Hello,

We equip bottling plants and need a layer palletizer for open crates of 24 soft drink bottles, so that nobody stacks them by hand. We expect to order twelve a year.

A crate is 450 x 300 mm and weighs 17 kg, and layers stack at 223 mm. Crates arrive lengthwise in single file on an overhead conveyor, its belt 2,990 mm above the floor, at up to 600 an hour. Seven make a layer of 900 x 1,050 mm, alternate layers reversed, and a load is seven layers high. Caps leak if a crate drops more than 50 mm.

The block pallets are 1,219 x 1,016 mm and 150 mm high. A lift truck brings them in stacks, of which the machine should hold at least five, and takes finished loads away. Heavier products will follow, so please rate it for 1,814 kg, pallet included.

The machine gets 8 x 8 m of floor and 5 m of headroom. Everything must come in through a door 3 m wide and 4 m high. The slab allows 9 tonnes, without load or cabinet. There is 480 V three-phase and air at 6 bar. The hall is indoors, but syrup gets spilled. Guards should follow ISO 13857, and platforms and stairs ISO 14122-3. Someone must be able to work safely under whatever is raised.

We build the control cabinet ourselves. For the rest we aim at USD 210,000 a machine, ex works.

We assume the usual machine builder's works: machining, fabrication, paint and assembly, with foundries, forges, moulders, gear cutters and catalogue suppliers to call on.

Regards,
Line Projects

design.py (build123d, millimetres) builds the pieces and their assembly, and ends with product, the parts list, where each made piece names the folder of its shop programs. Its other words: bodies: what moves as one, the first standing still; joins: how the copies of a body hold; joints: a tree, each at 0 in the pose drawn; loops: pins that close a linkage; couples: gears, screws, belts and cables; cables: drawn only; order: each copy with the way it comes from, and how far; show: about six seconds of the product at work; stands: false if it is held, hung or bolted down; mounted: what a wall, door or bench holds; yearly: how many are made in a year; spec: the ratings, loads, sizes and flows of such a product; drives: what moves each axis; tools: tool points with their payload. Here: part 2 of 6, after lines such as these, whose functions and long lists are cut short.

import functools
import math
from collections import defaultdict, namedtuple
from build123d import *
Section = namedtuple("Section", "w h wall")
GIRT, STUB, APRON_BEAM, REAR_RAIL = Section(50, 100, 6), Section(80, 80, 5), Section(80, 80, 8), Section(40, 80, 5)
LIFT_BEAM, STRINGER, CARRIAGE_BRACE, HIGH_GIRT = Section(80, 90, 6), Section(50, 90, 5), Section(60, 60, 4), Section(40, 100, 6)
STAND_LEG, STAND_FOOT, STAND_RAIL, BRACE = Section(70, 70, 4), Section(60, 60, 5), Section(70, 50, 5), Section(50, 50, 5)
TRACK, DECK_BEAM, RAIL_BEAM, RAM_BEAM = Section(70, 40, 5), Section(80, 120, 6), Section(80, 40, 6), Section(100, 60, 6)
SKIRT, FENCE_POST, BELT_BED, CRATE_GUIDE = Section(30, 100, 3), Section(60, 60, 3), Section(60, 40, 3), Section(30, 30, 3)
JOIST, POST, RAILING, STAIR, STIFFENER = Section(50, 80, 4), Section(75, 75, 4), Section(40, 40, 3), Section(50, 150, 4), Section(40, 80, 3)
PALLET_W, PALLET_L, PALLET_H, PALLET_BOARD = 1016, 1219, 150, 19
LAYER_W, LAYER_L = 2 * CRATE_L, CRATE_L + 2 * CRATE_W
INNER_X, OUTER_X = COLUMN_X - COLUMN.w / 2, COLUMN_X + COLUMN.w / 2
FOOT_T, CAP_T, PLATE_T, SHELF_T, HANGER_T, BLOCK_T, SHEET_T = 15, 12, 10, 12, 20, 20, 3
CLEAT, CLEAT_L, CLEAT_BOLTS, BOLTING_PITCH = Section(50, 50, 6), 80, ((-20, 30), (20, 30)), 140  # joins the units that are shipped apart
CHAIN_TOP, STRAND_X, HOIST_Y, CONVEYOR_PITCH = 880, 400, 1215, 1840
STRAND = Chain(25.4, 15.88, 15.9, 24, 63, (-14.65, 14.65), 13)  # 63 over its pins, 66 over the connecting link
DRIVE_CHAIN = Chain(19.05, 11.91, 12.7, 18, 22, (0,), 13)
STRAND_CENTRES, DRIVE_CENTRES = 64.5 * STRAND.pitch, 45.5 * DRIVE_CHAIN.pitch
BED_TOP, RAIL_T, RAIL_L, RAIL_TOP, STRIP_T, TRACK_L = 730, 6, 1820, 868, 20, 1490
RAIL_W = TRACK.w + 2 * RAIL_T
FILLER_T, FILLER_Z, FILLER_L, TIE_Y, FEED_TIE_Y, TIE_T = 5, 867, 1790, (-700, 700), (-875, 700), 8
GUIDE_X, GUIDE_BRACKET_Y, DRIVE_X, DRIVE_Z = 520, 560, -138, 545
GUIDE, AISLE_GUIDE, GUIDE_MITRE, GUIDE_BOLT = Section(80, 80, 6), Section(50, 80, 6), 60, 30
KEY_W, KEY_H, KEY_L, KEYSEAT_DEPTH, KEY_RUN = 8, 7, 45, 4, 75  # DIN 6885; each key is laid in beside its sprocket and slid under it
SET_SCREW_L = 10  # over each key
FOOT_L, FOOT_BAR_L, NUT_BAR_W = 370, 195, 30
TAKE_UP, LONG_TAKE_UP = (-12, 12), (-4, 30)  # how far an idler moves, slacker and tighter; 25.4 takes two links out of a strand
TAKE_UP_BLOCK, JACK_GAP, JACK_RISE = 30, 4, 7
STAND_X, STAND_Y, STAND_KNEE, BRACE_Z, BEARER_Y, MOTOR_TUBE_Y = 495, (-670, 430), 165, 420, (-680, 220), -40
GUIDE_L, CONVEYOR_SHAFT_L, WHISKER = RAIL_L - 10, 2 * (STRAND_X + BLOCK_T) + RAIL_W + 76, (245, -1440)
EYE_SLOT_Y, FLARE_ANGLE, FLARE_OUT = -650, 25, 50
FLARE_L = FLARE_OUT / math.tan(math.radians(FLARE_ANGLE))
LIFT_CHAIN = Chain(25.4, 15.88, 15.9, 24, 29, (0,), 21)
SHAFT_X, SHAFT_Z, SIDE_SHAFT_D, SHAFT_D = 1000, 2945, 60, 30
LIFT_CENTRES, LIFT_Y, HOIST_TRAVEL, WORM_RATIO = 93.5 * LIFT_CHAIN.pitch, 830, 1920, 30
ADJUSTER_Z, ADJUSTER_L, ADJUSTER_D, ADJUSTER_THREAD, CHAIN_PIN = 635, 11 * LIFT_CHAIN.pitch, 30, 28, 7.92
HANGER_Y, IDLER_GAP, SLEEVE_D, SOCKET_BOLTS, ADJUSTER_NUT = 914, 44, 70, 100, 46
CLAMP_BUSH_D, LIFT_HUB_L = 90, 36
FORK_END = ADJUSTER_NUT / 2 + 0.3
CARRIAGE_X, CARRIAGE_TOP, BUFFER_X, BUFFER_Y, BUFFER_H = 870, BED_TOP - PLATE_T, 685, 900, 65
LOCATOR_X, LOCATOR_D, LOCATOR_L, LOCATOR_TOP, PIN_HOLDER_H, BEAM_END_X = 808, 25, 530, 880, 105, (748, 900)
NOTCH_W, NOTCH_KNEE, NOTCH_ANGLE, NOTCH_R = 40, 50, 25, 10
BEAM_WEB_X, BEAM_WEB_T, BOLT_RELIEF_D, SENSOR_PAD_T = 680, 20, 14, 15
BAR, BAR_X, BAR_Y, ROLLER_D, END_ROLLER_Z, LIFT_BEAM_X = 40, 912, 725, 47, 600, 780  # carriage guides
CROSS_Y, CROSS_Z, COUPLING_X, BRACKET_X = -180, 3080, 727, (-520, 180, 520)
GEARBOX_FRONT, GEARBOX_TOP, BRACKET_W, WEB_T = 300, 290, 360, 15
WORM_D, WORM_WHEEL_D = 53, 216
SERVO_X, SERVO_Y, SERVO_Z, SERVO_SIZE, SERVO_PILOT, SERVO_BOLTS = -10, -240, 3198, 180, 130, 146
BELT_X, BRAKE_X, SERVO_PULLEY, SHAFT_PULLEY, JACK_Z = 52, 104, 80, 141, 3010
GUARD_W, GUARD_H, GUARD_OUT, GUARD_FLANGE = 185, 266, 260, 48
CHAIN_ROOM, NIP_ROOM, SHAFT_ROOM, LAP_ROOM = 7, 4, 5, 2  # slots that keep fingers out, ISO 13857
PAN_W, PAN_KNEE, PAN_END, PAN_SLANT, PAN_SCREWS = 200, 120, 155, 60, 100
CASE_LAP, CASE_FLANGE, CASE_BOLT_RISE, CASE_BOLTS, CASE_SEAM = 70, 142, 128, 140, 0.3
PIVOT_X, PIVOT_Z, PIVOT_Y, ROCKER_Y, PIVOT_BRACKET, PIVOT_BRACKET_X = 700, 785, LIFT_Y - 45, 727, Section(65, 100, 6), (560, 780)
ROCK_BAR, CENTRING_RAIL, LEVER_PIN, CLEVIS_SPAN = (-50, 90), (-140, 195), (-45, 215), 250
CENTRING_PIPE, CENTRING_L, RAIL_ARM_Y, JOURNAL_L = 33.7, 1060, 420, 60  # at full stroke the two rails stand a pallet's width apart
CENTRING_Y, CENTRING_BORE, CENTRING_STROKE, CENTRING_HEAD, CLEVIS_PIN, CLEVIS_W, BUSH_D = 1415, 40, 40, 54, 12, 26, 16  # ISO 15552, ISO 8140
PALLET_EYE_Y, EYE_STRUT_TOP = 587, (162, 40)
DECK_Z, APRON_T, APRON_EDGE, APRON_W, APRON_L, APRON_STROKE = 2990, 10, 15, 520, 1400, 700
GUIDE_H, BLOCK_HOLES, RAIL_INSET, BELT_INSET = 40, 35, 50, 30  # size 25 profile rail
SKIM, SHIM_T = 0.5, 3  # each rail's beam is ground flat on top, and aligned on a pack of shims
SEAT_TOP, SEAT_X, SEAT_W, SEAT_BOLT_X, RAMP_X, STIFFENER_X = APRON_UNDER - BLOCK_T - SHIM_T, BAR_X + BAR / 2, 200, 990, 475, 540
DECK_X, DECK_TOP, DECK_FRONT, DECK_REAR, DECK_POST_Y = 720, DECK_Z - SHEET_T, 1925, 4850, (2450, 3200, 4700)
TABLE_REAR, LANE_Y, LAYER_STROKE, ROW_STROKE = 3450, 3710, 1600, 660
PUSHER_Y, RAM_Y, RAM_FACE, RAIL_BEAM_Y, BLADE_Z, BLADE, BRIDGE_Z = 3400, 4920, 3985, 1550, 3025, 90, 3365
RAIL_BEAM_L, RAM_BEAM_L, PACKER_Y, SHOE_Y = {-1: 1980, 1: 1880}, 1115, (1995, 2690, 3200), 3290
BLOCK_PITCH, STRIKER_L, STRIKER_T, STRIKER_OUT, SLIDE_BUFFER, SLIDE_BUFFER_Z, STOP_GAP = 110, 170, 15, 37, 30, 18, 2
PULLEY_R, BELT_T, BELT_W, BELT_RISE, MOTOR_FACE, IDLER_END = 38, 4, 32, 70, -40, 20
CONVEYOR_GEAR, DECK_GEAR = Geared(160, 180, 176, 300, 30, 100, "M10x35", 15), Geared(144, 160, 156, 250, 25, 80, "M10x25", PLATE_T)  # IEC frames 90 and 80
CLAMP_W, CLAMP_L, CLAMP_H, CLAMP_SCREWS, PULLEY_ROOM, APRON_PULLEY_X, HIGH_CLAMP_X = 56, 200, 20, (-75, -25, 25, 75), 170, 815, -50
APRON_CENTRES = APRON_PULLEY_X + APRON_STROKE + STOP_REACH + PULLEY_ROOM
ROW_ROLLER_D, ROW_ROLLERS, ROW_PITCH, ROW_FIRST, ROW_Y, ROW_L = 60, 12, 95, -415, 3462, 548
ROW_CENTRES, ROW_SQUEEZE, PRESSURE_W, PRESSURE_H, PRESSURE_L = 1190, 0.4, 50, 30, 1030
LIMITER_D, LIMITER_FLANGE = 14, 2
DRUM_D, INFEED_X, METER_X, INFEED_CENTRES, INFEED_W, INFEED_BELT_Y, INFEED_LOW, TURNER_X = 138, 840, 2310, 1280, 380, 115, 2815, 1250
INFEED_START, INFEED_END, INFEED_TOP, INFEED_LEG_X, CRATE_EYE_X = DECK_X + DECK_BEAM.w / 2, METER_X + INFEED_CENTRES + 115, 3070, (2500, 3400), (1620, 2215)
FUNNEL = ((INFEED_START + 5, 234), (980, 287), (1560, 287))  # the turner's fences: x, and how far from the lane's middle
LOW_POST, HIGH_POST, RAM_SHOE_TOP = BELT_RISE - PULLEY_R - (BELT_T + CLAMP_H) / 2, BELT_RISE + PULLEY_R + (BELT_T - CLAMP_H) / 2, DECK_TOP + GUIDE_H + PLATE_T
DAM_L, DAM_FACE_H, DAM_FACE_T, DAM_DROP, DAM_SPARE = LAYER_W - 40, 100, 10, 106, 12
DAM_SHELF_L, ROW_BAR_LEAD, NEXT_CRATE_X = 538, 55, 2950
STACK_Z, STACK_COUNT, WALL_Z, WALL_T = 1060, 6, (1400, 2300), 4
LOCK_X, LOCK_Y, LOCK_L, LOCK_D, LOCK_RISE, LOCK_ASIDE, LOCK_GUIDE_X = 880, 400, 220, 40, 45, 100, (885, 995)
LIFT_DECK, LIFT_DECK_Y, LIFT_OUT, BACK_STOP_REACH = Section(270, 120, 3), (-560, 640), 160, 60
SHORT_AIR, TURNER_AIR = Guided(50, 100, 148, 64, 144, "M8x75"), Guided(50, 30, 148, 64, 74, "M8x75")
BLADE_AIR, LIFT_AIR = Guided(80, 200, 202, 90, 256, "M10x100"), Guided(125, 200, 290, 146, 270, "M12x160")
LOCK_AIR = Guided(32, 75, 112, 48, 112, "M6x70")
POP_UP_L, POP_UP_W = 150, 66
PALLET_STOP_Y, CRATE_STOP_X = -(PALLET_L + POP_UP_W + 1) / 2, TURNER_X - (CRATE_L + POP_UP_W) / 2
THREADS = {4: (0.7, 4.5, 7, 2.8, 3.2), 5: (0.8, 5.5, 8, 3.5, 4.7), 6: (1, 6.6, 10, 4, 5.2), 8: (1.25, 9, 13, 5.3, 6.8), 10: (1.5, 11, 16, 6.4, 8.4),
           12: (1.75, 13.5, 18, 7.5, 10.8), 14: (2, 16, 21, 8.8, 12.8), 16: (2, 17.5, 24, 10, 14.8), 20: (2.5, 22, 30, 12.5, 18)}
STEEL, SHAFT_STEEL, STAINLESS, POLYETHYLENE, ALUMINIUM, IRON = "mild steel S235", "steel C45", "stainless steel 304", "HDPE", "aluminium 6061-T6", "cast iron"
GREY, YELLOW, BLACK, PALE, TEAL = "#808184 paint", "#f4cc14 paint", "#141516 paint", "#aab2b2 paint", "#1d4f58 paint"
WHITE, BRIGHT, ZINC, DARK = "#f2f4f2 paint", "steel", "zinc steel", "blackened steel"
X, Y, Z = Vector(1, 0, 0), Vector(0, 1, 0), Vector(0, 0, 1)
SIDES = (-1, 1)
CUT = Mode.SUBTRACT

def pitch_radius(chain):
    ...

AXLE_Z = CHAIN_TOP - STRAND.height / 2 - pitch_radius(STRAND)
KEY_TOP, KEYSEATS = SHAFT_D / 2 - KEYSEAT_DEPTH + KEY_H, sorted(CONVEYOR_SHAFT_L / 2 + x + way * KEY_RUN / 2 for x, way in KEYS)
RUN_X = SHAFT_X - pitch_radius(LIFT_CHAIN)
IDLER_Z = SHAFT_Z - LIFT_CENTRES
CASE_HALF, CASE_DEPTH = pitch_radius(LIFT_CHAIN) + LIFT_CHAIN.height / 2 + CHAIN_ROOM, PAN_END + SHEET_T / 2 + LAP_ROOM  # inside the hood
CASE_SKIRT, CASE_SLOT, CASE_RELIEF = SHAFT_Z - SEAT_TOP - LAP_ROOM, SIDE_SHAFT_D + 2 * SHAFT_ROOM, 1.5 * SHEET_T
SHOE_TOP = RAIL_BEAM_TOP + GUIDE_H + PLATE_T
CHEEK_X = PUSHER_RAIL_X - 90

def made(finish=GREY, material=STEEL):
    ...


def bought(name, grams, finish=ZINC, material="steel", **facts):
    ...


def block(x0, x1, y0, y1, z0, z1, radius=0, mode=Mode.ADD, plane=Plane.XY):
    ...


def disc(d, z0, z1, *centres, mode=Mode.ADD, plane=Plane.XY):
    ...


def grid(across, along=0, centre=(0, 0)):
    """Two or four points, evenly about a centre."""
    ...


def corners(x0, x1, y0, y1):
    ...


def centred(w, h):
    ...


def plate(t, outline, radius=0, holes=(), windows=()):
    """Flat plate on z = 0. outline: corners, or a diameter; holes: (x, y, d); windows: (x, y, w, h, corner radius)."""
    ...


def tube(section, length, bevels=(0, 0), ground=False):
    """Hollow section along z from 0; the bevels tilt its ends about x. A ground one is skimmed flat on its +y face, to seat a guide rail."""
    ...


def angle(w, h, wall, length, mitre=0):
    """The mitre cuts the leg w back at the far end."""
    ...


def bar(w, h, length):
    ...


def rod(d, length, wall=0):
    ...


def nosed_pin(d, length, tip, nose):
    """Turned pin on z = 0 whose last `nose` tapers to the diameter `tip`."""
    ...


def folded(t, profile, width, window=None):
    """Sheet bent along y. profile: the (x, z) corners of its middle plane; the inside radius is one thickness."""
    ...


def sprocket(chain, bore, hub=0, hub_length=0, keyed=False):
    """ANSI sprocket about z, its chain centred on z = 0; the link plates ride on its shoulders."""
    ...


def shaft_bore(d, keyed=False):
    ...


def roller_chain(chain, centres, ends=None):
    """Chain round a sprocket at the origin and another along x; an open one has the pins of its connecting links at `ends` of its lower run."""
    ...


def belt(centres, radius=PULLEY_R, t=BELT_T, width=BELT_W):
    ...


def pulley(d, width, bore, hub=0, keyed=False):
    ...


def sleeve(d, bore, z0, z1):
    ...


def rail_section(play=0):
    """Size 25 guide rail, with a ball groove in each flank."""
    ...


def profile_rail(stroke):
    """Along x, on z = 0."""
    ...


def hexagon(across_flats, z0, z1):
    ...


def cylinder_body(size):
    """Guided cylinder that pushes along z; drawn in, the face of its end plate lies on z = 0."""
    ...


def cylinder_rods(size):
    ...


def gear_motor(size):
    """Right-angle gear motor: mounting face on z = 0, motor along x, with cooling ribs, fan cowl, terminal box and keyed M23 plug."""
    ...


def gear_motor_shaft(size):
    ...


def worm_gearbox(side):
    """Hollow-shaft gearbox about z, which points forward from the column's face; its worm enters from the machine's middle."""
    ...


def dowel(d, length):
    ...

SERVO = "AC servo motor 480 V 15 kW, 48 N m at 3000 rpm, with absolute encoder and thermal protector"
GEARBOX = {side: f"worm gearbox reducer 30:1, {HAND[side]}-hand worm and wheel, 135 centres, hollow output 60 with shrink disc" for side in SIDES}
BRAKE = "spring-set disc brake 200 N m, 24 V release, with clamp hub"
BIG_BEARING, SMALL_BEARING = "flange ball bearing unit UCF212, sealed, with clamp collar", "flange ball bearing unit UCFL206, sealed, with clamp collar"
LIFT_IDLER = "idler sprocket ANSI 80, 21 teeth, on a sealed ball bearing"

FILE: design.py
@bought(BIG_BEARING, 3300, "#3c4044 paint", IRON)
def make_shaft_bearing():
    with BuildPart() as part:
        block(-87.5, 87.5, -87.5, 87.5, 0, 21, 16)
        disc(135, 21, 48)
        fillet(part.edges().sort_by(Axis.Z)[-1], 10)
        shaft_bore(76.1)
    return part.part


@bought(BIG_BEARING, 900, BRIGHT)
def make_shaft_bearing_ring():
    return sleeve(76, SIDE_SHAFT_D, 3, 65)


@bought(SMALL_BEARING, 700, TEAL, IRON)
def make_flange_bearing():
    with BuildPart() as part:
        with BuildSketch() as flange:
            Polygon((-90, 0), (0, -46), (90, 0), (0, 46), align=None)
            fillet(flange.vertices(), 13)
        extrude(amount=14)
        disc(76, 14, 31)
        fillet(part.edges().sort_by(Axis.Z)[-1], 6)
        shaft_bore(44.1)
    return part.part


@bought(SMALL_BEARING, 200, BRIGHT)
def make_flange_bearing_ring():
    return sleeve(44, SHAFT_D, 2, 40)


@bought("sprocket ANSI 80, 21 hardened teeth, with keyless clamp bush 60 x 90 for 2200 N m", 6100, DARK)
def make_lift_sprocket():  # the bush's cones and its eight screws are drawn as one with the hub
    blank, face = sprocket(LIFT_CHAIN, SIDE_SHAFT_D, 125, LIFT_HUB_L - 4), LIFT_CHAIN.width / 2 + LIFT_HUB_L
    with BuildPart() as part:
        add(blank)
        disc(CLAMP_BUSH_D, 0, face)
        with BuildSketch(Plane.XY.offset(face)):
            with PolarLocations((CLAMP_BUSH_D + SIDE_SHAFT_D) / 4, 8):
                Circle(6.5)
                RegularPolygon(3, 6, major_radius=False, mode=CUT)
        extrude(amount=8)
        shaft_bore(SIDE_SHAFT_D)
    return part.part


@made()
def make_sprocket_pan():
    """Closes the case from below, its x along the shaft. The chain's two runs pass in notches of its floor, and its upturned end fills the hood's slot."""
    floor, rise = SEAT_TOP - SHAFT_Z - SHEET_T / 2, (PAN_END - PAN_KNEE) * math.tan(math.radians(PAN_SLANT))
    run, half, near = HANGER_Y - LIFT_Y, LIFT_CHAIN.width / 2 + CHAIN_ROOM, pitch_radius(LIFT_CHAIN) - LIFT_CHAIN.height / 2 - NIP_ROOM
    blank = folded(SHEET_T, [(-HANGER_T, floor), (PAN_KNEE, floor), (PAN_END, floor + rise), (PAN_END, 0)], PAN_W)
    with BuildPart() as part:
        add(blank)
        for side in SIDES:
            block(run - half, run + half, side * near, side * PAN_W, floor - SHEET_T, floor + SHEET_T, SHEET_T, mode=CUT)
        disc(CASE_SLOT, PAN_END - SHEET_T, PAN_END + SHEET_T, plane=Plane.YZ, mode=CUT)
    part.part.stock = blank.stock
    return part.part


@made()
def make_sprocket_hood():
    """One blank, its z along the shaft: two walls and the roof are folded off the slotted cheek, and the roof's flange lies on the hanger."""
    wall, cheek, far = CASE_HALF + SHEET_T / 2, CASE_DEPTH + SHEET_T / 2, CASE_DEPTH + SHEET_T
    edge, relief, back = CASE_HALF - CASE_SEAM, CASE_HALF - CASE_RELIEF, CASE_DEPTH - CASE_RELIEF
    walls = folded(SHEET_T, [(-wall, LAP_ROOM), (-wall, cheek), (wall, cheek), (wall, LAP_ROOM)], edge + CASE_SKIRT)
    roof = folded(SHEET_T, [(relief, cheek), (wall, cheek), (wall, SHEET_T / 2), (CASE_FLANGE, SHEET_T / 2)], 2 * edge)
    with BuildPart() as part:
        add(Pos(0, (edge - CASE_SKIRT) / 2) * walls)
        for low, high in ((relief, far), (-far, -CASE_LAP)):
            block(-far, far, low, high, back, far, mode=CUT)
        add(Rot(0, 0, 90) * roof)
        for side in SIDES:
            block(side * relief, side * far, relief, far, back, far, mode=CUT)
        with BuildSketch(Plane.XY.offset(CASE_DEPTH)):
            with Locations((0, -CASE_LAP / 2)):
                SlotCenterToCenter(CASE_LAP, CASE_SLOT, rotation=90)
        extrude(amount=SHEET_T, mode=CUT)
    return part.part


@bought(LIFT_IDLER, 3600, DARK)
def make_lift_idler():
    return sprocket(LIFT_CHAIN, 40.1)


@bought(LIFT_IDLER, 300, BRIGHT)
def make_lift_idler_race():
    return sleeve(40, 20.2, -IDLER_GAP / 2, IDLER_GAP / 2)


@bought("roller chain ANSI 80, 195 links and two cottered connecting links, 55 kN", 13400, BRIGHT)
def make_lift_chain():
    return roller_chain(LIFT_CHAIN, LIFT_CENTRES, (ADJUSTER_Z - IDLER_Z, ADJUSTER_Z + ADJUSTER_L - IDLER_Z))


@bought("chain turnbuckle for ANSI 80, 60 kN: right and left M20 eye bolts with lock nuts in an M30 sleeve with two clamp nuts", 1500)
def make_chain_adjuster():  # its parts are drawn as one
    """From its lower pin up. Turning the sleeve takes up 56, more than two links; its two nuts clamp the carriage's corner at the level set."""
    eye, seat = 18, CARRIAGE_TOP - ADJUSTER_Z
    bare = eye + ADJUSTER_THREAD
    with BuildPart() as part:
        disc(20, eye - 4, ADJUSTER_L - eye + 4)
        with BuildSketch(Plane.XZ):
            with Locations((0, eye / 2), (0, ADJUSTER_L - eye / 2)):
                SlotCenterToCenter(eye, LIFT_CHAIN.height, rotation=90)
            with Locations((0, 0), (0, ADJUSTER_L)):
                Circle(CHAIN_PIN / 2 + 0.05, mode=CUT)
        extrude(amount=LIFT_CHAIN.inner / 2 - 0.2, both=True)
        disc(ADJUSTER_D, bare + 10, ADJUSTER_L - bare - 10)
        hexagon(32, bare, bare + 10)
        hexagon(32, ADJUSTER_L - bare - 10, ADJUSTER_L - bare)
        hexagon(36, ADJUSTER_L - bare - 35, ADJUSTER_L - bare - 10)
        hexagon(ADJUSTER_NUT, seat - 24, seat)
        hexagon(ADJUSTER_NUT, seat + PLATE_T + BLOCK_T, seat + PLATE_T + BLOCK_T + 24)
    return part.part


@bought(GEARBOX[-1], 83000, BLACK, IRON)
def make_left_gearbox():
    return worm_gearbox(-1)


@bought(GEARBOX[1], 83000, BLACK, IRON)
def make_right_gearbox():
    return worm_gearbox(1)


def worm_shaft():
    middle = SHAFT_X - COUPLING_X
    with BuildPart() as part:
        disc(SHAFT_D, 5, middle + 120)
        disc(WORM_D, middle - 55, middle + 55)
        chamfer(part.edges().filter_by(GeomType.CIRCLE), 1)
    return part.part


def worm_wheel_hub():
    with BuildPart() as part:
        disc(85, 72, GEARBOX_FRONT + 34)
        disc(WORM_WHEEL_D, -CROSS_Y - 20, 20 - CROSS_Y)
        disc(128, GEARBOX_FRONT + 5, GEARBOX_FRONT + 28)
        with BuildSketch(Plane.XY.offset(GEARBOX_FRONT + 28)):
            with PolarLocations(53, 8):
                RegularPolygon(7, 6)
        extrude(amount=5)
        shaft_bore(SIDE_SHAFT_D - 0.04)  # with its shrink disc drawn up
    return part.part


@bought(GEARBOX[1], 3400, BRIGHT)
def make_gearbox_worm():
    return worm_shaft()


@bought(GEARBOX[1], 17000, BRIGHT)
def make_gearbox_hub():
    return worm_wheel_hub()


@bought(GEARBOX[-1], 3400, BRIGHT)
def make_left_hand_worm():
    return worm_shaft()


@bought(GEARBOX[-1], 17000, BRIGHT)
def make_left_hand_hub():
    return worm_wheel_hub()


@bought("gear coupling half, flanged, with clamp hub 30, 190 N m", 1350, BRIGHT)
def make_coupling_half():
    with BuildPart() as part:
        disc(100, 0, PLATE_T)
        disc(58, 0, 55)
        shaft_bore(SHAFT_D)
        chamfer(part.edges().filter_by(GeomType.CIRCLE), 1)
    return part.part


@made(YELLOW)
def make_coupling_guard():
    half, out = (GUARD_H - SHEET_T) / 2, GUARD_OUT - SHEET_T
    hat = [(-half - GUARD_FLANGE, 0), (-half, 0), (-half, out), (GUARD_H / 2, out)]
    return folded(SHEET_T, hat, GUARD_W, window=(-81, 81, -36, 36, out - SHEET_T, out + SHEET_T, 22))


@made(YELLOW)
def make_guard_top():
    half = (GUARD_H - SHEET_T) / 2
    return folded(SHEET_T, [(half, GUARD_OUT - 1.5 * SHEET_T), (half, 0), (half + GUARD_FLANGE, 0)], GUARD_W)  # the whole hat would hit the brake's ram, so its top is welded on


@made("clear", "acrylic")
def make_guard_window():
    return plate(6, centred(215, 130), 8)


@made()
def make_bracket_foot():
    return plate(CAP_T, corners(-52, 52, -80, 225), 8)


@made()
def make_bracket_web():
    return plate(WEB_T, [(CROSS_Y + CAP_T, -80), (30, -80), (48, -40), (48, 60), (-110, 225), (CROSS_Y + CAP_T, 225)], holes=[(0, 0, SHAFT_D + 6)])


@made()
def make_servo_base():
    return plate(CAP_T, corners(-140, 25, 0, 290), 6, windows=[(x, y, 13.5, 30, 6.5) for x, y in servo_slots()])


def servo_slots():
    return grid(70, 190, (-75, 160))


@made(BLACK)
def make_servo_ledge():
    return plate(CAP_T, corners(-140, 25, -60, -CAP_T))


@made()
def make_servo_plate():
    return plate(CAP_T, corners(-97, -SERVO_Y - CAP_T, -95, 97), 6, holes=[(0, 0, SERVO_PILOT)])


@bought(SERVO, 52000, BLACK, ALUMINIUM)
def make_servo_motor():
    """Flange on z = 0, with the encoder's cap and both sockets at the far end."""
    half = SERVO_SIZE / 2
    with BuildPart() as part:
        block(-half, half, -half, half, -18, 0, 10)
        with BuildSketch(Plane.XY.offset(-18)):
            Rectangle(SERVO_SIZE - 4, SERVO_SIZE - 4)
            with Locations(*grid(SERVO_SIZE, SERVO_SIZE)):
                RectangleRounded(66, 66, 14, mode=CUT)
        extrude(amount=-282)
        block(-70, 70, -62, 70, -352, -300, 24)
        block(-40, 40, 80, 148, -290, -205, 8)
        block(28, 52, 60, 150, -345, -318, 4)
        disc(SERVO_PILOT - 0.04, 0, 4)
        disc(38.1, -280, 4, mode=CUT)
    return part.part


@bought(SERVO, 600, "chrome", "zinc")
def make_servo_plug():
    """M40 power plug on its angled socket."""
    with BuildPart() as part:
        block(-26, 26, 92, 150, -325, -290, 8)
        disc(40, -360, -325, (0, 124))
        disc(30, -405, -360, (0, 124))
    return part.part


@bought(SERVO, 3250, BRIGHT)
def make_servo_rotor():
    return dowel(38, 366)


@bought("toothed pulley 8M, 32 teeth, with clamp bush 38", 1300, DARK)
def make_servo_pulley():
    return pulley(SERVO_PULLEY, 40, 38)


@bought("toothed pulley 8M, 56 teeth, with clamp bush 30", 4200, DARK)
def make_shaft_pulley():
    return pulley(SHAFT_PULLEY, 40, SHAFT_D)


@bought("toothed belt 8M, 40 wide, carbon cord", 150, "black rubber", "rubber")
def make_hoist_belt():
    centres = math.hypot(SERVO_Y - CROSS_Y, SERVO_Z - CROSS_Z)
    lean = math.acos((SHAFT_PULLEY - SERVO_PULLEY) / 2 / centres)
    with BuildPart() as part:
        with BuildSketch():
            for t, mode in ((5, Mode.ADD), (0, CUT)):
                big, small = SHAFT_PULLEY / 2 + t, SERVO_PULLEY / 2 + t
                a, b = (big * math.cos(lean), big * math.sin(lean)), (centres + small * math.cos(lean), small * math.sin(lean))
                with BuildLine():
                    Line(a, b)
                    ThreePointArc(b, (centres + small, 0), (b[0], -b[1]))
                    Line((b[0], -b[1]), (a[0], -a[1]))
                    ThreePointArc((a[0], -a[1]), (-big, 0), a)
                make_face(mode=mode)
        extrude(amount=20, both=True)
    return part.part


@bought(BRAKE, 2000, DARK)
def make_brake_disc():
    with BuildPart() as part:
        disc(180, -4, 4)
        disc(64, -22, 24)
        shaft_bore(SHAFT_D)
    return part.part


@bought(BRAKE, 3200, TEAL, IRON)
def make_brake_caliper():
    """About the disc's axis, z; its foot lies toward x."""
    with BuildPart() as part:
        block(55, -CROSS_Y - 6, -45, 45, -19, 19, 10)
        block(-CROSS_Y - CAP_T, -CROSS_Y, -125, 125, -19, 19)
        disc(184, -4.3, 4.3, mode=CUT)
    return part.part


# ---------------------------------------------------------------- carriage

TRACK_ROLLER = "cam follower needle bearing KRE47, sealed, eccentric collar 24 on an M20 x 1.5 stud"


@made(YELLOW)
def make_lift_beam():
    return tube(LIFT_BEAM, 2 * LIFT_BEAM_X)


@made(YELLOW)
def make_carriage_stringer():
    return tube(STRINGER, 2 * (LIFT_Y - BEAM_WEB_T) - LIFT_BEAM.w)


@made(YELLOW)
def make_carriage_brace():
    return tube(CARRIAGE_BRACE, 2 * (CARRIAGE_X - STRINGER.w))


@made(YELLOW)
def make_beam_flange():
    half = [(RUN_X + 25, -45), (RUN_X + 25, 60), (CARRIAGE_X, 60), (CARRIAGE_X - 30, 90)]
    return plate(PLATE_T, half + [(-x, y) for x, y in reversed(half)], 5, holes=[(side * LOCATOR_X, 0, LOCATOR_D + 0.5) for side in SIDES], windows=[(side * (RUN_X + 14), 0, 60, ADJUSTER_D + 2, 3) for side in SIDES])


@made(YELLOW)
def make_beam_rib():
    return plate(PLATE_T, [(0, 0), (0, -LIFT_BEAM.h - 30), (15, -LIFT_BEAM.h - 30), (45, 0)])


@made(YELLOW)
def make_slotted_bracket():
    return plate(TIE_T, corners(-40, 40, 0, 100), 4, windows=[(0, 50, 36, 60, 8)])


def beam_end_outline(start):
    """From x = start to the end of the beam, measured from the locating pin."""
    inner, outer = start - LOCATOR_X, BEAM_END_X[1] - LOCATOR_X
    return [(inner, 0), (outer - 12, 0), (outer, 12), (outer, LIFT_BEAM.h), (inner, LIFT_BEAM.h)]


@made(YELLOW)
def make_beam_end():
    """Lapped on the outer face of the beam; the locating pin shows in its pointed notch, whose tip is rounded."""
    half = NOTCH_W / 2
    apex = NOTCH_KNEE + half / math.tan(math.radians(NOTCH_ANGLE))
    with BuildSketch() as notch:
        Polygon((-half, 0), (half, 0), (half, NOTCH_KNEE), (0, apex), (-half, NOTCH_KNEE), align=None)
        fillet(notch.vertices().sort_by(Axis.Y)[-1], NOTCH_R)
    with BuildPart() as part:
        with BuildSketch() as flat:
            Polygon(*beam_end_outline(BEAM_END_X[0]), align=None)
            add(notch.sketch, mode=CUT)
        extrude(amount=TIE_T, dir=Z)
    part.part.stock = {"form": "plate", "t": TIE_T, "flat": flat.face()}
    return part.part

@made(YELLOW)
def make_beam_web():
    return plate(BEAM_WEB_T, beam_end_outline(BEAM_WEB_X))  # lapped on the beam's inner face, it carries the chain's pull past the notch


@made(YELLOW)
def make_pin_holder():
    return rod(40, PIN_HOLDER_H)


@made(YELLOW)
def make_side_roller_block():
    return plate(BLOCK_T, centred(60, 76))


@made(YELLOW)
def make_end_roller_block():
    return plate(BLOCK_T, corners(-32, 32, -32, 108))


@made(BRIGHT)
def make_locating_pin():
    return nosed_pin(LOCATOR_D, LOCATOR_L, 10, 30)


@made(ZINC)
def make_chain_anchor():
    """A fork round the chain adjuster's sleeve."""
    half = ADJUSTER_D / 2 + 1
    return plate(BLOCK_T, [(-80, -42), (FORK_END, -42), (FORK_END, -half), (-half, -half), (-half, half), (FORK_END, half), (FORK_END, 42), (-80, 42)])


@made(ZINC)
def make_anchor_keeper():
    return plate(RAIL_T, corners(-42, 42, -BLOCK_T / 2, 32), 3)  # closes the fork, and locks the adjuster by the flat of its upper nut


@bought("polyurethane buffer 50 x 50 on an M12 stud", 220, "#c8202a plastic", "TPU", threads=[{"male": True, "d": 12, "pitch": 1.75, "from": [0, 0, 0], "to": [0, 0, -14]}])
def make_buffer():
    with BuildPart() as part:
        disc(48, 15, BUFFER_H)
        fillet(part.edges().filter_by(GeomType.CIRCLE), 5)
        disc(20, 0, 15)
        disc(12, -14, 0)
    return part.part


@bought(TRACK_ROLLER, 190, BRIGHT, threads=[{"male": True, "d": 20, "pitch": 1.5, "from": [0, 0, -19], "to": [0, 0, -40]}])
def make_roller_stud():
    with BuildPart() as part:
        disc(30, 0, 27)
        disc(24, -18, 0)
        disc(20, -40, -18)
    return part.part


@bought(TRACK_ROLLER, 200, BRIGHT)
def make_guide_roller():
    return sleeve(ROLLER_D, 30.1, 2, 26)


# ---------------------------------------------------------------- pallet centring

CENTRING_CYLINDER = f"tie-rod air cylinder ISO 15552, bore {CENTRING_BORE}, stroke {CENTRING_STROKE}, cushioned, with rear clevis, rod clevis and reed switches"
HEAD_Z = (25, 130 + CENTRING_STROKE)  # from the rear pin to the outer faces of its two heads
HEAD_L, PISTON_ROD = 32, 16


def pivot_bracket():
    return angle(*PIVOT_BRACKET, PIVOT_BRACKET_X[1] - PIVOT_BRACKET_X[0])


@made(YELLOW)
def make_left_pivot_bracket():
    return pivot_bracket()


@made(YELLOW)
def make_right_pivot_bracket():
    return pivot_bracket()


@made(PALE)
def make_rocker_arm():
    (x, z), half = ROCK_BAR, RAILING.w / 2
    return plate(CAP_T, [(-30, -30), (30, -30), (62, 54), (76, z), (x + half, z), (x + half, z + half), (x - half, z + half), (x - half, 54)], 4, holes=[(0, 0, SHAFT_D + 0.3)])


@made(BRIGHT)
def make_rocker_journal():
    return nosed_pin(SHAFT_D, JOURNAL_L, SHAFT_D - 2, 2)


@made()
def make_rocker_bar():
    return tube(RAILING, 2 * ROCKER_Y)


def on_the_bar():
    """The foot of a plate that stands on the rocker's bar."""
    return [(ROCK_BAR[0] + way * 15, ROCK_BAR[1] + RAILING.h / 2) for way in SIDES]


def pin_eye(x, z):
    return [(x + 17, z + 7), (x + 7, z + 17), (x - 7, z + 17), (x - 17, z + 7)]


@made()
def make_rail_arm():
    (x, z), foot = CENTRING_RAIL, on_the_bar()
    return plate(CAP_T, [*foot, (foot[1][0], foot[1][1] + 14), (x + 8, z + 9), (x - 8, z - 9)], holes=[(x, z, CENTRING_PIPE + 0.1)])


@made(PALE)
def make_rocker_lever():
    return plate(CAP_T, on_the_bar() + pin_eye(*LEVER_PIN))


@made()
def make_centring_rail():
    return rod(CENTRING_PIPE, CENTRING_L, 3.2)


@made(YELLOW)
def make_cylinder_post():
    x, z, foot, base = LEVER_PIN[0] + CLEVIS_SPAN, LEVER_PIN[1], CARRIAGE_X - STRINGER.w / 2 - PIVOT_X, CARRIAGE_TOP - PIVOT_Z
    return plate(CAP_T, [(foot - 20, base), (foot + 20, base), (x + 17, z - 65), *pin_eye(x, z), (x - 17, z - 38), (foot - 20, 40)])


@made(YELLOW)
def make_eye_strut():
    x, z = EYE_STRUT_TOP
    return plate(TIE_T, [(0, -125), (100, -125), (x + 13, z), (x - 13, z), (88, -85), (0, -85)])


def clevis(z, root):
    """A fork along z, from `root` to its pin at z."""
    way = math.copysign(1, z - root)
    block(-CLEVIS_W / 2, CLEVIS_W / 2, -12, 12, root, z + way * 14)
    block(-CAP_T / 2 - 1, CAP_T / 2 + 1, -12, 12, z - way * 23, z + way * 14, mode=CUT)
    disc(CLEVIS_PIN, -CLEVIS_W, CLEVIS_W, (0, z), plane=Plane.YZ, mode=CUT)


@bought(CENTRING_CYLINDER, 710, "aluminium", ALUMINIUM)
def make_centring_cylinder():
    """Along z from the rear pin."""
    half = CENTRING_HEAD / 2
    with BuildPart() as part:
        for z in (HEAD_Z[0], HEAD_Z[1] - HEAD_L):
            block(-half, half, -half, half, z, z + HEAD_L, 5)
        disc(CENTRING_BORE + 6, *HEAD_Z)
        disc(CENTRING_BORE, HEAD_Z[0] + HEAD_L, HEAD_Z[1] - HEAD_L, mode=CUT)
        disc(6, *HEAD_Z, *grid(38, 38))
        disc(35, HEAD_Z[1], HEAD_Z[1] + 18)
        disc(PISTON_ROD + 0.1, HEAD_Z[1] - HEAD_L, HEAD_Z[1] + 18, mode=CUT)
        clevis(0, HEAD_Z[0])
    return part.part


@bought(CENTRING_CYLINDER, 480, BRIGHT)
def make_centring_rod():
    with BuildPart() as part:
        disc(CENTRING_BORE - 0.1, HEAD_Z[0] + HEAD_L, HEAD_Z[1] - HEAD_L - CENTRING_STROKE)
        disc(PISTON_ROD, HEAD_Z[0] + HEAD_L, CLEVIS_SPAN - 48)
        hexagon(19, CLEVIS_SPAN - 54, CLEVIS_SPAN - 48)
        clevis(CLEVIS_SPAN, CLEVIS_SPAN - 48)
    return part.part


@bought("sintered bronze bush 12 x 16 x 12", 8, "bronze", "sintered bronze")
def make_pivot_bush():
    return sleeve(BUSH_D + 0.04, CLEVIS_PIN + 0.08, 0, CAP_T)


@bought(f"hardened parallel pin {CLEVIS_PIN} m6 x {CLEVIS_W}", 23, DARK)
def make_clevis_pin():
    return dowel(CLEVIS_PIN + 0.02, CLEVIS_W)


# ---------------------------------------------------------------- pallet conveyors

CONVEYOR_MOTOR = "helical-bevel gear motor 480 V 2.2 kW, 30:1, with brake, encoder and thermal protector"
STRAND_IDLER = "idler sprocket ANSI 80-2, 13 teeth, on sealed ball bearings"


@made()
def make_stand_pad():
    return plate(TIE_T, corners(-40, 90, -50, 50), 8, holes=[(62, 0, 18)])


@made()
def make_stand_foot():
    return tube(STAND_FOOT, FOOT_L)


@made()
def make_stand_leg():
    return tube(STAND_LEG, BED_TOP - SHEET_T - STAND_KNEE)


@made()
def make_leg_cap():
    return plate(SHEET_T, centred(STAND_LEG.w, STAND_LEG.h), 6)


@made()
def make_stand_bearer():
    return tube(BRACE, 2 * STAND_X - STAND_LEG.w)


@made()
def make_stand_brace():
    return tube(BRACE, 2 * STAND_X - STAND_LEG.w)


@made()
def make_stand_rail():
    return tube(STAND_RAIL, STAND_Y[1] - STAND_Y[0] - STAND_LEG.h)


@made()
def make_stand_cover():
    return plate(SHEET_T, centred(STAND_Y[1] - STAND_Y[0] - 40, BED_TOP - BRACE_Z + 15), 5)


@made()
def make_rail_foot():
    return plate(RAIL_T, corners(-RAIL_W / 2 - 36, RAIL_W / 2 + 10, -25, 25), 5)


@made()
def make_middle_foot():
    return plate(RAIL_T, centred(RAIL_W + 52, 50), 5)


def take_up_slot(x, y=0, d=12, travel=TAKE_UP, taut=1):
    """For a bolt that clamps an idler or a motor where its chain or belt is taut."""
    clear = THREADS[d][1]
    return x + taut * sum(travel) / 2, y, clear + travel[1] - travel[0], clear, d / 2 - 0.5


@made(ZINC)
def make_take_up_block():
    """Under the head or nut of an idler's bolt; a jack screw pushes it along the slot."""
    return plate(PLATE_T, centred(TAKE_UP_BLOCK, TAKE_UP_BLOCK + 6), holes=[(0, 0, 12.5)])


@made()
def make_jack_lug():
    return plate(CAP_T, corners(-15, 15, 0, 20))


@made()
def make_tie_strip():
    return plate(RAIL_T, centred(TRACK.w, 40))


@made()
def make_rail_side():
    return plate(RAIL_T, corners(-RAIL_L / 2, RAIL_L / 2, BED_TOP + RAIL_T - AXLE_Z, RAIL_TOP - AXLE_Z), 20, holes=[(STRAND_CENTRES / 2, 0, SHAFT_D + 12)], windows=[take_up_slot(-STRAND_CENTRES / 2, travel=LONG_TAKE_UP, taut=-1)])


@made()
def make_bearing_pad():
    return plate(BLOCK_T, centred(156, 84), 12, holes=[(0, 0, SHAFT_D + 6)])


@made()
def make_foot_nut_bar():
    return bar(PLATE_T, NUT_BAR_W, FOOT_BAR_L)


@made()
def make_bearer_nut_bar():
    return bar(NUT_BAR_W, PLATE_T, 2 * STAND_X - STAND_LEG.w - 20)


@made()
def make_chain_track():
    return tube(TRACK, TRACK_L)


@made("black plastic", POLYETHYLENE)
def make_wear_strip():
    return bar(TRACK.w - 5, STRIP_T, TRACK_L)  # UHMW polyethylene


@made()
def make_rail_tie():
    return plate(TIE_T, centred(STRAND_X - RAIL_W, 40))


@made(YELLOW)
def make_filler_plate():
    return plate(FILLER_T, centred(STRAND_X - RAIL_W - 4, FILLER_L), 5, windows=[(0, EYE_SLOT_Y, 145, 22, 8), (0, -150, 145, 10, 4)])


@made(YELLOW)
def make_switch_plate():
    return plate(FILLER_T, centred(STRAND_X - RAIL_W - 4, FILLER_L), 5, windows=[(WHISKER[0] - STRAND_X / 2, WHISKER[1] - HOIST_Y + CONVEYOR_PITCH + 20, 30, 130, 8), (0, -150, 145, 10, 4)])


@made(YELLOW)
def make_carriage_filler():
    return plate(FILLER_T, centred(STRAND_X - RAIL_W - 4, FILLER_L), 5, windows=[(0, PALLET_STOP_Y, POP_UP_L + 8, POP_UP_W + 8, 6)])


@made(ZINC)
def make_pop_up_stop():
    return plate(BLOCK_T, centred(POP_UP_L, POP_UP_W), 6)


@made()
def make_pallet_stop_mount():
    return plate(SHELF_T, corners((RAIL_W - STRAND_X) / 2, (STRAND_X - RAIL_W) / 2, 0, 80))


@made(YELLOW)
def make_back_stop_arm():
    return plate(RAIL_T, [(0, -55), (15, -55), (BACK_STOP_REACH, 40), (BACK_STOP_REACH, 145), (BACK_STOP_REACH - 15, 145), (0, 30)])


@made()
def make_guide_bracket():
    return plate(BLOCK_T, [(0, -70), (25, -70), (130, -32), (130, 0), (80, 0), (70, -16), (0, -16)])


@made()
def make_pallet_guide():
    return angle(*GUIDE, GUIDE_L)


@made()
def make_aisle_guide():
    """On the platform's side the flat leg is narrow and cut back, so that no corner stands out into the aisle."""
    return angle(*AISLE_GUIDE, GUIDE_L, GUIDE_MITRE)


@made()
def make_motor_plate():
    """Welded to two braces, so that the chain's pull goes into them as a couple."""
    half = DRIVE_Z - BRACE_Z - BRACE.h / 2
    slots = [take_up_slot(x, y, 10) for x, y in grid(CONVEYOR_GEAR.bolts, CONVEYOR_GEAR.bolts)]
    return plate(CONVEYOR_GEAR.plate, corners(-85, STAND_Y[1] + 30, -half, half), 5, windows=[(0, 0, 64, 40, 19), (260, 0, 300, 110, 30), *slots])


@bought(CONVEYOR_MOTOR, 38000, "#4a4f55 paint", IRON)
def make_conveyor_motor():
    return gear_motor(CONVEYOR_GEAR)


@bought(CONVEYOR_MOTOR, 980, BRIGHT)
def make_conveyor_motor_shaft():
    return gear_motor_shaft(CONVEYOR_GEAR)


@made(BRIGHT, SHAFT_STEEL)
def make_conveyor_shaft():
    blank = rod(SHAFT_D, CONVEYOR_SHAFT_L)
    with BuildPart() as part:
        add(blank)
        with BuildSketch(Plane((0, SHAFT_D / 2, 0), x_dir=Z, z_dir=Y)):
            with Locations(*[(z, 0) for z in KEYSEATS]):
                SlotCenterToCenter(KEY_L + KEY_RUN, KEY_W)
        extrude(amount=-KEYSEAT_DEPTH, mode=CUT)
    part.part.stock = blank.stock
    return part.part


@bought(f"parallel key DIN 6885 B {KEY_W} x {KEY_H} x {KEY_L}", 20, BRIGHT)
def make_shaft_key():
    with BuildPart() as part:
        block(-KEY_W / 2, KEY_W / 2, KEY_TOP - KEY_H, KEY_TOP, -KEY_L / 2, KEY_L / 2)
        chamfer(part.edges(), 0.3)
    return part.part


@bought("sprocket ANSI 80-2, 13 hardened teeth, bore 30 with keyway", 2400, DARK)
def make_strand_sprocket():
    """Its set screw lies sunk between the two rows of teeth."""
    with BuildPart() as part:
        add(sprocket(STRAND, SHAFT_D, keyed=True))
        disc(10, KEY_TOP + SET_SCREW_L, pitch_radius(STRAND), plane=Plane.ZX, mode=CUT)
    return part.part


@bought(STRAND_IDLER, 2200, DARK)
def make_strand_idler():
    return sprocket(STRAND, 30.1)


@bought(STRAND_IDLER, 270, BRIGHT)
def make_strand_idler_race():
    return sleeve(30, 12.2, -TRACK.w / 2, TRACK.w / 2)


@bought("straight-sided roller chain ANSI 80-2, 142 links", 20000, "#4b4840 paint")
def make_strand_chain():
    return roller_chain(STRAND, STRAND_CENTRES)


@bought("sprocket ANSI 60, 13 hardened teeth, bore 30 with keyway", 700, DARK)
def make_drive_sprocket():
    return sprocket(DRIVE_CHAIN, CONVEYOR_GEAR.shaft, 56, 24, keyed=True)


@bought("roller chain ANSI 60, 104 links", 3000, DARK)
def make_drive_chain():
    return roller_chain(DRIVE_CHAIN, DRIVE_CENTRES)


# ---------------------------------------------------------------- apron, dams and forming deck

DECK_MOTOR = "worm gear motor 480 V 1.1 kW, 10:1, with brake, encoder and thermal protector"
LINEAR_GUIDE = "linear guide size 25, rail and sealed ball block"
BELT_IDLER = "idler pulley 76 x 34 on sealed ball bearings"
ROW_ROLLER, TAIL_DRUM = "conveyor roller 60 x 540 on ball bearings, tapped axle", "tail drum 138 x 360 on ball bearings, tapped axle"
DRUM_MOTOR = "drum motor 138 x 360, 480 V 0.55 kW, 0.9 m/s, with thermal protector"
METERING_MOTOR = "drum motor 138 x 360, 480 V 0.55 kW, 0.45 m/s, with brake and thermal protector"
ROTARY = "pneumatic rotary actuator, table type, 20 N m, 90 degrees, with shock absorbers"


def air_name(size):
    return f"guided pneumatic cylinder, bore {size.bore}, stroke {size.stroke}, with reed switches"


@bought(DECK_MOTOR, 20000, "#4a4f55 paint", IRON)
def make_deck_motor():
    return gear_motor(DECK_GEAR)


@bought(DECK_MOTOR, 680, BRIGHT)
def make_deck_motor_shaft():
    return gear_motor_shaft(DECK_GEAR)


@made()
def make_drive_plate():
    return plate(PLATE_T, corners(-72, 72, -190, 70), 8, holes=[(0, 0, 40)])


@made()
def make_idler_plate():
    """Its leg stands back toward the motor, so the idler may lie beyond the beam's end."""
    return plate(PLATE_T, [(-120, -158), (-40, -158), (-40, -60), (40, -35), (40, 62), (-120, 62)], 8, windows=[take_up_slot(0)])


@bought("toothed pulley AT10, 24 teeth, bore 25 with keyway", 420, "aluminium", ALUMINIUM)
def make_drive_pulley():
    return pulley(2 * PULLEY_R, BELT_W, DECK_GEAR.shaft, 50, keyed=True)


@bought(BELT_IDLER, 380, "aluminium", ALUMINIUM)
def make_idler_pulley():
    return pulley(2 * PULLEY_R, BELT_W, 30.1)


@bought(BELT_IDLER, 210, BRIGHT)
def make_idler_pulley_race():
    return sleeve(30, 12.2, MOTOR_FACE + PLATE_T, IDLER_END)


@bought("toothed belt AT10, 32 wide, 3860 long", 780, "black rubber", "rubber")
def make_apron_belt():
    return belt(APRON_CENTRES)


@bought("toothed belt AT10, 32 wide, 4120 long", 830, "black rubber", "rubber")
def make_pusher_belt():
    return belt(LAYER_STROKE + 2 * PULLEY_ROOM)


@bought("toothed belt AT10, 32 wide, 2240 long", 450, "black rubber", "rubber")
def make_ram_belt():
    return belt(ROW_STROKE + 2 * PULLEY_ROOM)


@bought("toothed belt AT10 with a grip back, 32 wide, 2620 long", 540, "black rubber", "rubber")
def make_roller_belt():
    return belt(ROW_CENTRES)


@made(YELLOW)
def make_pusher_belt_post():
    return plate(PLATE_T, corners(-CLAMP_L / 2, CLAMP_L / 2, 0, LOW_POST))


@made("stainless steel", STAINLESS)
def make_low_apron_post():
    return plate(PLATE_T, corners(-CLAMP_L / 2, CLAMP_L / 2, 0, LOW_POST))


@made("stainless steel", STAINLESS)
def make_high_apron_post():
    """With the apron closed it reaches over the other half's clamp."""
    half, edge = CLAMP_L / 2, APRON_EDGE - HIGH_CLAMP_X
    return plate(PLATE_T, [(edge, 0), (half, 0), (half, HIGH_POST), (-half, HIGH_POST), (-half, HIGH_POST - 22), (edge, HIGH_POST / 2)])


@bought("belt clamp AT10 x 32, 200 long, toothed plate and backing plate, gripping ten teeth of each end, 2350 N", 520, "aluminium", ALUMINIUM)
def make_belt_clamp():  # its two plates are drawn as one
    with BuildPart() as part:
        block(-CLAMP_W / 2, CLAMP_W / 2, -CLAMP_L / 2, CLAMP_L / 2, 0, CLAMP_H, 3)
        block(-BELT_W / 2 - 0.3, BELT_W / 2 + 0.3, -CLAMP_L, CLAMP_L, (CLAMP_H - BELT_T) / 2, (CLAMP_H + BELT_T) / 2, mode=CUT)
    return part.part


@bought(LINEAR_GUIDE, 2950, BRIGHT)
def make_apron_rail():
    return profile_rail(APRON_STROKE)


@bought(LINEAR_GUIDE, 5500, BRIGHT)
def make_pusher_rail():
    return profile_rail(LAYER_STROKE)


@bought(LINEAR_GUIDE, 2700, BRIGHT)
def make_ram_rail():
    return profile_rail(ROW_STROKE)


@bought(LINEAR_GUIDE, 520, BRIGHT)
def make_guide_block():
    with BuildPart() as part:
        block(-42, 42, -24, 24, 5.5, GUIDE_H, 2)
        extrude(rail_section(0.05), 42, both=True, mode=CUT)
    return part.part


@made()
def make_end_stop():
    """Carries a buffer, and closes the rail's end so that no block can run off it."""
    return plate(BLOCK_T, corners(-30, RAIL_INSET, 0, GUIDE_H - 4))


@bought("polyurethane buffer 25 x 30, 90 Shore A, on an M8 stud", 25, "#c8202a plastic", "TPU", threads=[{"male": True, "d": 8, "pitch": 1.25, "from": [0, 0, 0], "to": [0, 0, -9]}])
def make_slide_buffer():
    with BuildPart() as part:
        disc(25, 0, SLIDE_BUFFER)
        fillet(part.edges().sort_by(Axis.Z)[-1], 2)
        disc(8, -9, 0)
    return part.part


@made("stainless steel", STAINLESS)
def make_apron_striker():
    return plate(STRIKER_T, corners(-STRIKER_L / 2, STRIKER_L / 2, 6, GUIDE_H))


@made(YELLOW)
def make_shoe_striker():
    return plate(STRIKER_T, corners(-STRIKER_L / 2, STRIKER_L / 2, 6, GUIDE_H))


@made("stainless steel", STAINLESS)
def make_apron_half():
    return plate(APRON_T, corners(APRON_EDGE, APRON_W, -APRON_L / 2, APRON_L / 2), 6)


@bought(air_name(SHORT_AIR), 3600, "aluminium", ALUMINIUM)
def make_short_cylinder():
    return cylinder_body(SHORT_AIR)


@bought(air_name(SHORT_AIR), 2200, BRIGHT)
def make_short_cylinder_rods():
    return cylinder_rods(SHORT_AIR)


@bought(air_name(TURNER_AIR), 1900, "aluminium", ALUMINIUM)
def make_turner_cylinder():
    return cylinder_body(TURNER_AIR)


@bought(air_name(TURNER_AIR), 1700, BRIGHT)
def make_turner_cylinder_rods():
    return cylinder_rods(TURNER_AIR)


@bought(air_name(BLADE_AIR) + " and spring-set rod lock", 10000, "aluminium", ALUMINIUM)
def make_blade_cylinder():
    return cylinder_body(BLADE_AIR)


@bought(air_name(BLADE_AIR) + " and spring-set rod lock", 6500, BRIGHT)
def make_blade_cylinder_rods():
    return cylinder_rods(BLADE_AIR)


@bought(air_name(LIFT_AIR) + " and pilot check valves", 24000, "aluminium", ALUMINIUM)
def make_lift_cylinder():
    return cylinder_body(LIFT_AIR)


@bought(air_name(LIFT_AIR) + " and pilot check valves", 15000, BRIGHT)
def make_lift_cylinder_rods():
    return cylinder_rods(LIFT_AIR)


@bought(air_name(LOCK_AIR), 1500, "aluminium", ALUMINIUM)
def make_lock_cylinder():
    return cylinder_body(LOCK_AIR)


@bought(air_name(LOCK_AIR), 1000, BRIGHT)
def make_lock_cylinder_rods():
    return cylinder_rods(LOCK_AIR)


@made()
def make_dam_shelf():
    return plate(SHELF_T, corners(-90, 90, 0, DAM_SHELF_L), 8)


@made(YELLOW)
def make_dam():
    half, low, high = DAM_L / 2, -DAM_DROP - DAM_FACE_H / 2, DAM_FACE_H / 2 - DAM_DROP
    return plate(TIE_T, [(-half, low), (half, low), (half, high), (90, 28), (-90, 28), (-half, high)], 8)


@made("white plastic", POLYETHYLENE)
def make_dam_face():
    return bar(DAM_FACE_H, DAM_FACE_T, DAM_L)


@made()
def make_post_foot():
    return plate(PLATE_T, centred(180, 140), 8, holes=[(x, y, 18) for x, y in grid(135)])


@made()
def make_deck_post():
    return tube(STUB, DECK_TOP - DECK_BEAM.h - PLATE_T)


@made()
def make_deck_beam():
    return tube(DECK_BEAM, DECK_REAR - DECK_FRONT)


@made()
def make_table_joist():
    return tube(BRACE, 2 * DECK_X - DECK_BEAM.w)


@made()
def make_deck_girt():
    return tube(STUB, DECK_POST_Y[2] - DECK_POST_Y[1] - STUB.w)


@made("stainless steel", STAINLESS)
def make_layer_table():
    return plate(SHEET_T, corners(-660, 660, 0, TABLE_REAR - DECK_FRONT), 5)


@made()
def make_cleat():
    return angle(*CLEAT, CLEAT_L)


@made()
def make_rail_packer():
    """From the deck beam's outer face; its y points outward."""
    return plate(PLATE_T, corners(-50, 50, -70, 122), 5)


@made("stainless steel", STAINLESS)
def make_rail_shim():
    return plate(SHIM_T, corners(-CLEAT_L / 2, CLEAT_L / 2, -68, CLEAT.w), 5)  # a pack of leaves, drawn as one


@made()
def make_rail_beam():
    return tube(RAIL_BEAM, RAIL_BEAM_L[1], ground=True)


@made()
def make_drive_rail_beam():
    return tube(RAIL_BEAM, RAIL_BEAM_L[-1], ground=True)


@made(YELLOW)
def make_pusher_shoe():
    return plate(PLATE_T, corners(-45, 92, -100, 100), 5)


@made(YELLOW)
def make_pusher_cheek():
    foot, bridge = SHOE_Y - PUSHER_Y, BRIDGE_Z - SHOE_TOP
    return plate(BLOCK_T, [(foot - 60, 0), (foot + 80, 0), (55, 150), (140, bridge - 55), (140, bridge + 50), (20, bridge + 50), (foot - 60, 130)])


@made()
def make_pusher_bridge():
    return tube(STUB, 2 * CHEEK_X)


@made()
def make_blade_mount():
    return plate(SHELF_T, corners(-105, 105, -20, BLADE_AIR.length), 8)


@made(YELLOW)
def make_pusher_blade():
    return angle(BLADE, BLADE, 8, DAM_L)


@made()
def make_ram_beam():
    return tube(RAM_BEAM, RAM_BEAM_L, ground=True)


@made(YELLOW)
def make_ram():
    return tube(REAR_RAIL, RAM_Y + 25 - RAM_FACE - REAR_RAIL.w)


@made(YELLOW)
def make_row_bar():
    """Bevelled at the end that the crates come past."""
    return tube(Section(REAR_RAIL.h, REAR_RAIL.w, REAR_RAIL.wall), LAYER_W, (0, ROW_BAR_LEAD))


@made()
def make_roller_rail():
    return plate(PLATE_T, corners(DECK_BEAM.w / 2 - DECK_X, DECK_X - DECK_BEAM.w / 2, -20, ROW_ROLLER_D / 2 - SHEET_T))


@bought(ROW_ROLLER, 1900)
def make_row_roller():
    return sleeve(ROW_ROLLER_D, 17.1, 4, ROW_L - 4)


@bought(ROW_ROLLER, 950, BRIGHT)
def make_row_roller_axle():
    return rod(17, ROW_L)


@made()
def make_pressure_plate():
    return plate(TIE_T, corners(50 - PRESSURE_L / 2, PRESSURE_L / 2 - 50, -PRESSURE_H / 2, 39))


@made("white plastic", POLYETHYLENE)
def make_pressure_strip():
    return bar(PRESSURE_W, PRESSURE_H, PRESSURE_L)


@bought("flanged steel compression limiter 14 x 10 x 50", 34)
def make_compression_limiter():
    with BuildPart() as part:
        disc(LIMITER_D, 0, PRESSURE_W)
        disc(22, PRESSURE_W, PRESSURE_W + LIMITER_FLANGE)
        shaft_bore(10)
    return part.part


@made(YELLOW)
def make_row_stop():
    return plate(TIE_T, corners(-225, 225, 0, 110), 8)


@made()
def make_infeed_side():
    """Low beside the turner, where a crate swings over it."""
    start, rise, end = (x - INFEED_X for x in (INFEED_START, FUNNEL[-1][0], INFEED_END))
    low, high = DECK_TOP - INFEED_LOW, INFEED_TOP - INFEED_LOW
    slots = [take_up_slot(head - INFEED_X + INFEED_CENTRES, low - DRUM_D / 2, travel=LONG_TAKE_UP) for head in (INFEED_X, METER_X)]
    return plate(RAIL_T, [(start, 0), (end, 0), (end, high), (rise, high), (rise, low), (start, low)], windows=slots)


@made()
def make_crate_guide():
    return tube(CRATE_GUIDE, INFEED_END - FUNNEL[-1][0] - CRATE_GUIDE.h, (0, ROW_BAR_LEAD))


@made()
def make_turner_pan():
    edge = [(x - TURNER_X, y + 10) for x, y in FUNNEL]
    return plate(FILLER_T, [(edge[0][0], INFEED_W / 2 + RAIL_T), (edge[-1][0], INFEED_W / 2 + RAIL_T), *reversed(edge)])

@made(YELLOW)
def make_turner_fence():
    """Clears the swinging crate, then leads it to the middle of the lane."""
    return folded(WALL_T, [(x - TURNER_X, y) for x, y in FUNNEL], INFEED_TOP - DECK_TOP)


@made()
def make_turner_mount():
    return plate(SHELF_T, corners(-INFEED_W / 2, INFEED_W / 2, -87, 0))


@made()
def make_short_strut():
    return tube(BRACE, INFEED_W)  # tie and leg of the infeed, arm of the row stop, post of the lift decks


@made()
def make_belt_bed():
    return tube(BELT_BED, INFEED_CENTRES - 160)


def drum():
    """With a groove to track each belt."""
    with BuildPart() as part:
        disc(DRUM_D + 4, 10, INFEED_W - 10)
        for end in SIDES:
            middle = INFEED_W / 2 + end * INFEED_BELT_Y
            with BuildSketch(Plane.XY.offset(middle)):
                Circle(DRUM_D)
                Circle(DRUM_D / 2, mode=CUT)
            extrude(amount=25.2, both=True, mode=CUT)
        shaft_bore(30.1)
    return part.part


@bought(DRUM_MOTOR, 14500)
def make_head_drum():
    return drum()


@bought(DRUM_MOTOR, 2100, BRIGHT)
def make_head_drum_stator():
    return rod(30, INFEED_W)


@bought(METERING_MOTOR, 16000)
def make_metering_drum():
    return drum()


@bought(METERING_MOTOR, 2100, BRIGHT)
def make_metering_drum_stator():
    return rod(30, INFEED_W)


@bought(TAIL_DRUM, 5500)
def make_tail_drum():
    return drum()


@bought(TAIL_DRUM, 2000, BRIGHT)
def make_tail_drum_axle():
    return rod(30, INFEED_W)


@bought("laced conveyor belt 50 x 3, 2990 long", 530, "black rubber", "rubber")
def make_infeed_belt():
    return belt(INFEED_CENTRES, DRUM_D / 2, SHEET_T, 50)


@made(YELLOW)
def make_tail_guard():
    return folded(SHEET_T, [(-35, 0), (0, 0), (0, 150)], INFEED_W)


@made(ZINC)
def make_turner_adapter():
    return plate(PLATE_T, centred(150, 160), 8)


@bought(ROTARY, 6200, "aluminium", ALUMINIUM)
def make_turner_actuator():
    with BuildPart() as part:
        block(-105, 105, -48, 48, 0, 80, 6)
        disc(70.1, 40, 85, mode=CUT)
    return part.part


@bought(ROTARY, 1400, "aluminium", ALUMINIUM)
def make_turner_table():
    return rod(70, 65)


@made("stainless steel", STAINLESS)
def make_turner_disc():
    return plate(PLATE_T, 160)


@bought("self-adhesive grip ring 160 x 110 x 3", 40, "black rubber", "rubber")
def make_turner_grip():
    return sleeve(160, 110, 0, SHEET_T)


# ---------------------------------------------------------------- dispenser and hoist locks


@made()
def make_finger_girt():
    return tube(STUB, DECK_POST_Y[1] - DECK_POST_Y[0] - STUB.w)


@made()
def make_cylinder_shelf():
    return plate(SHELF_T, centred(176, 176), 8)


@made(YELLOW)
def make_rod_plate():
    return plate(PLATE_T, corners(-80, 80, -28, 36))


@made(YELLOW)
def make_pallet_finger():
    """Two tapered tines enter between the pallet's blocks; their tails run in the finger rests, which carry the stack."""
    half = [(200, 0), (200, -70), (300, -70), (300, 70), (280, 120), (220, 120), (200, 70), (200, 28)]
    return plate(PLATE_T, half + [(-x, y) for x, y in reversed(half)], 10)


@made()
def make_finger_rest():
    return plate(CAP_T, [(0, -30), (155, -80), (235, -80), (235, 41), (30, 41), (30, PLATE_T + 1), (200, PLATE_T + 1), (200, -0.2), (0, -0.2)])


@made()
def make_lock_shelf():
    return plate(SHELF_T, corners(-48, LOCK_ASIDE + 60, 0, OUTER_X - LOCK_X), 5)


@made()
def make_lock_guide():
    return plate(BLOCK_T, corners(-41, 41, -LOCK_RISE, 42), holes=[(0, 0, LOCK_D + 1)])


@made(YELLOW)
def make_lock_link():
    return plate(PLATE_T, corners(-55, LOCK_ASIDE + 28, -20, 48), 5)


@made(YELLOW)
def make_lock_pin():
    return nosed_pin(LOCK_D, LOCK_L, 28, 12)


@made()
def make_wall_arm():
    return tube(BRACE, DECK_X - STUB.w / 2 - GUIDE_X - WALL_T)


@made()
def make_magazine_wall():
    """Flared at the rear, where the stack comes in."""
    half = PALLET_L / 2 - 20
    return folded(WALL_T, [(-half, 0), (half, 0), (half + FLARE_L, FLARE_OUT)], WALL_Z[1] - WALL_Z[0] + 300)


@made()
def make_long_foot():
    return plate(PLATE_T, centred(360, 160), 8, holes=[(x, y, 18) for x, y in grid(300, 110)])


@made()
def make_lift_mount():
    return plate(HANGER_T, corners(-150, 150, 0, BRACE_Z + BRACE.h / 2 - PLATE_T))


@made(YELLOW)
def make_lift_arm():
    return plate(FOOT_T, centred(STRAND_X + BOLTING_PITCH + 40, 130), 8)


@made()
def make_bolting_plate():
    return plate(PLATE_T, centred(BOLTING_PITCH + 40, BRACE.w + 16), 6)  # under the ram beam and the posts of the lift decks
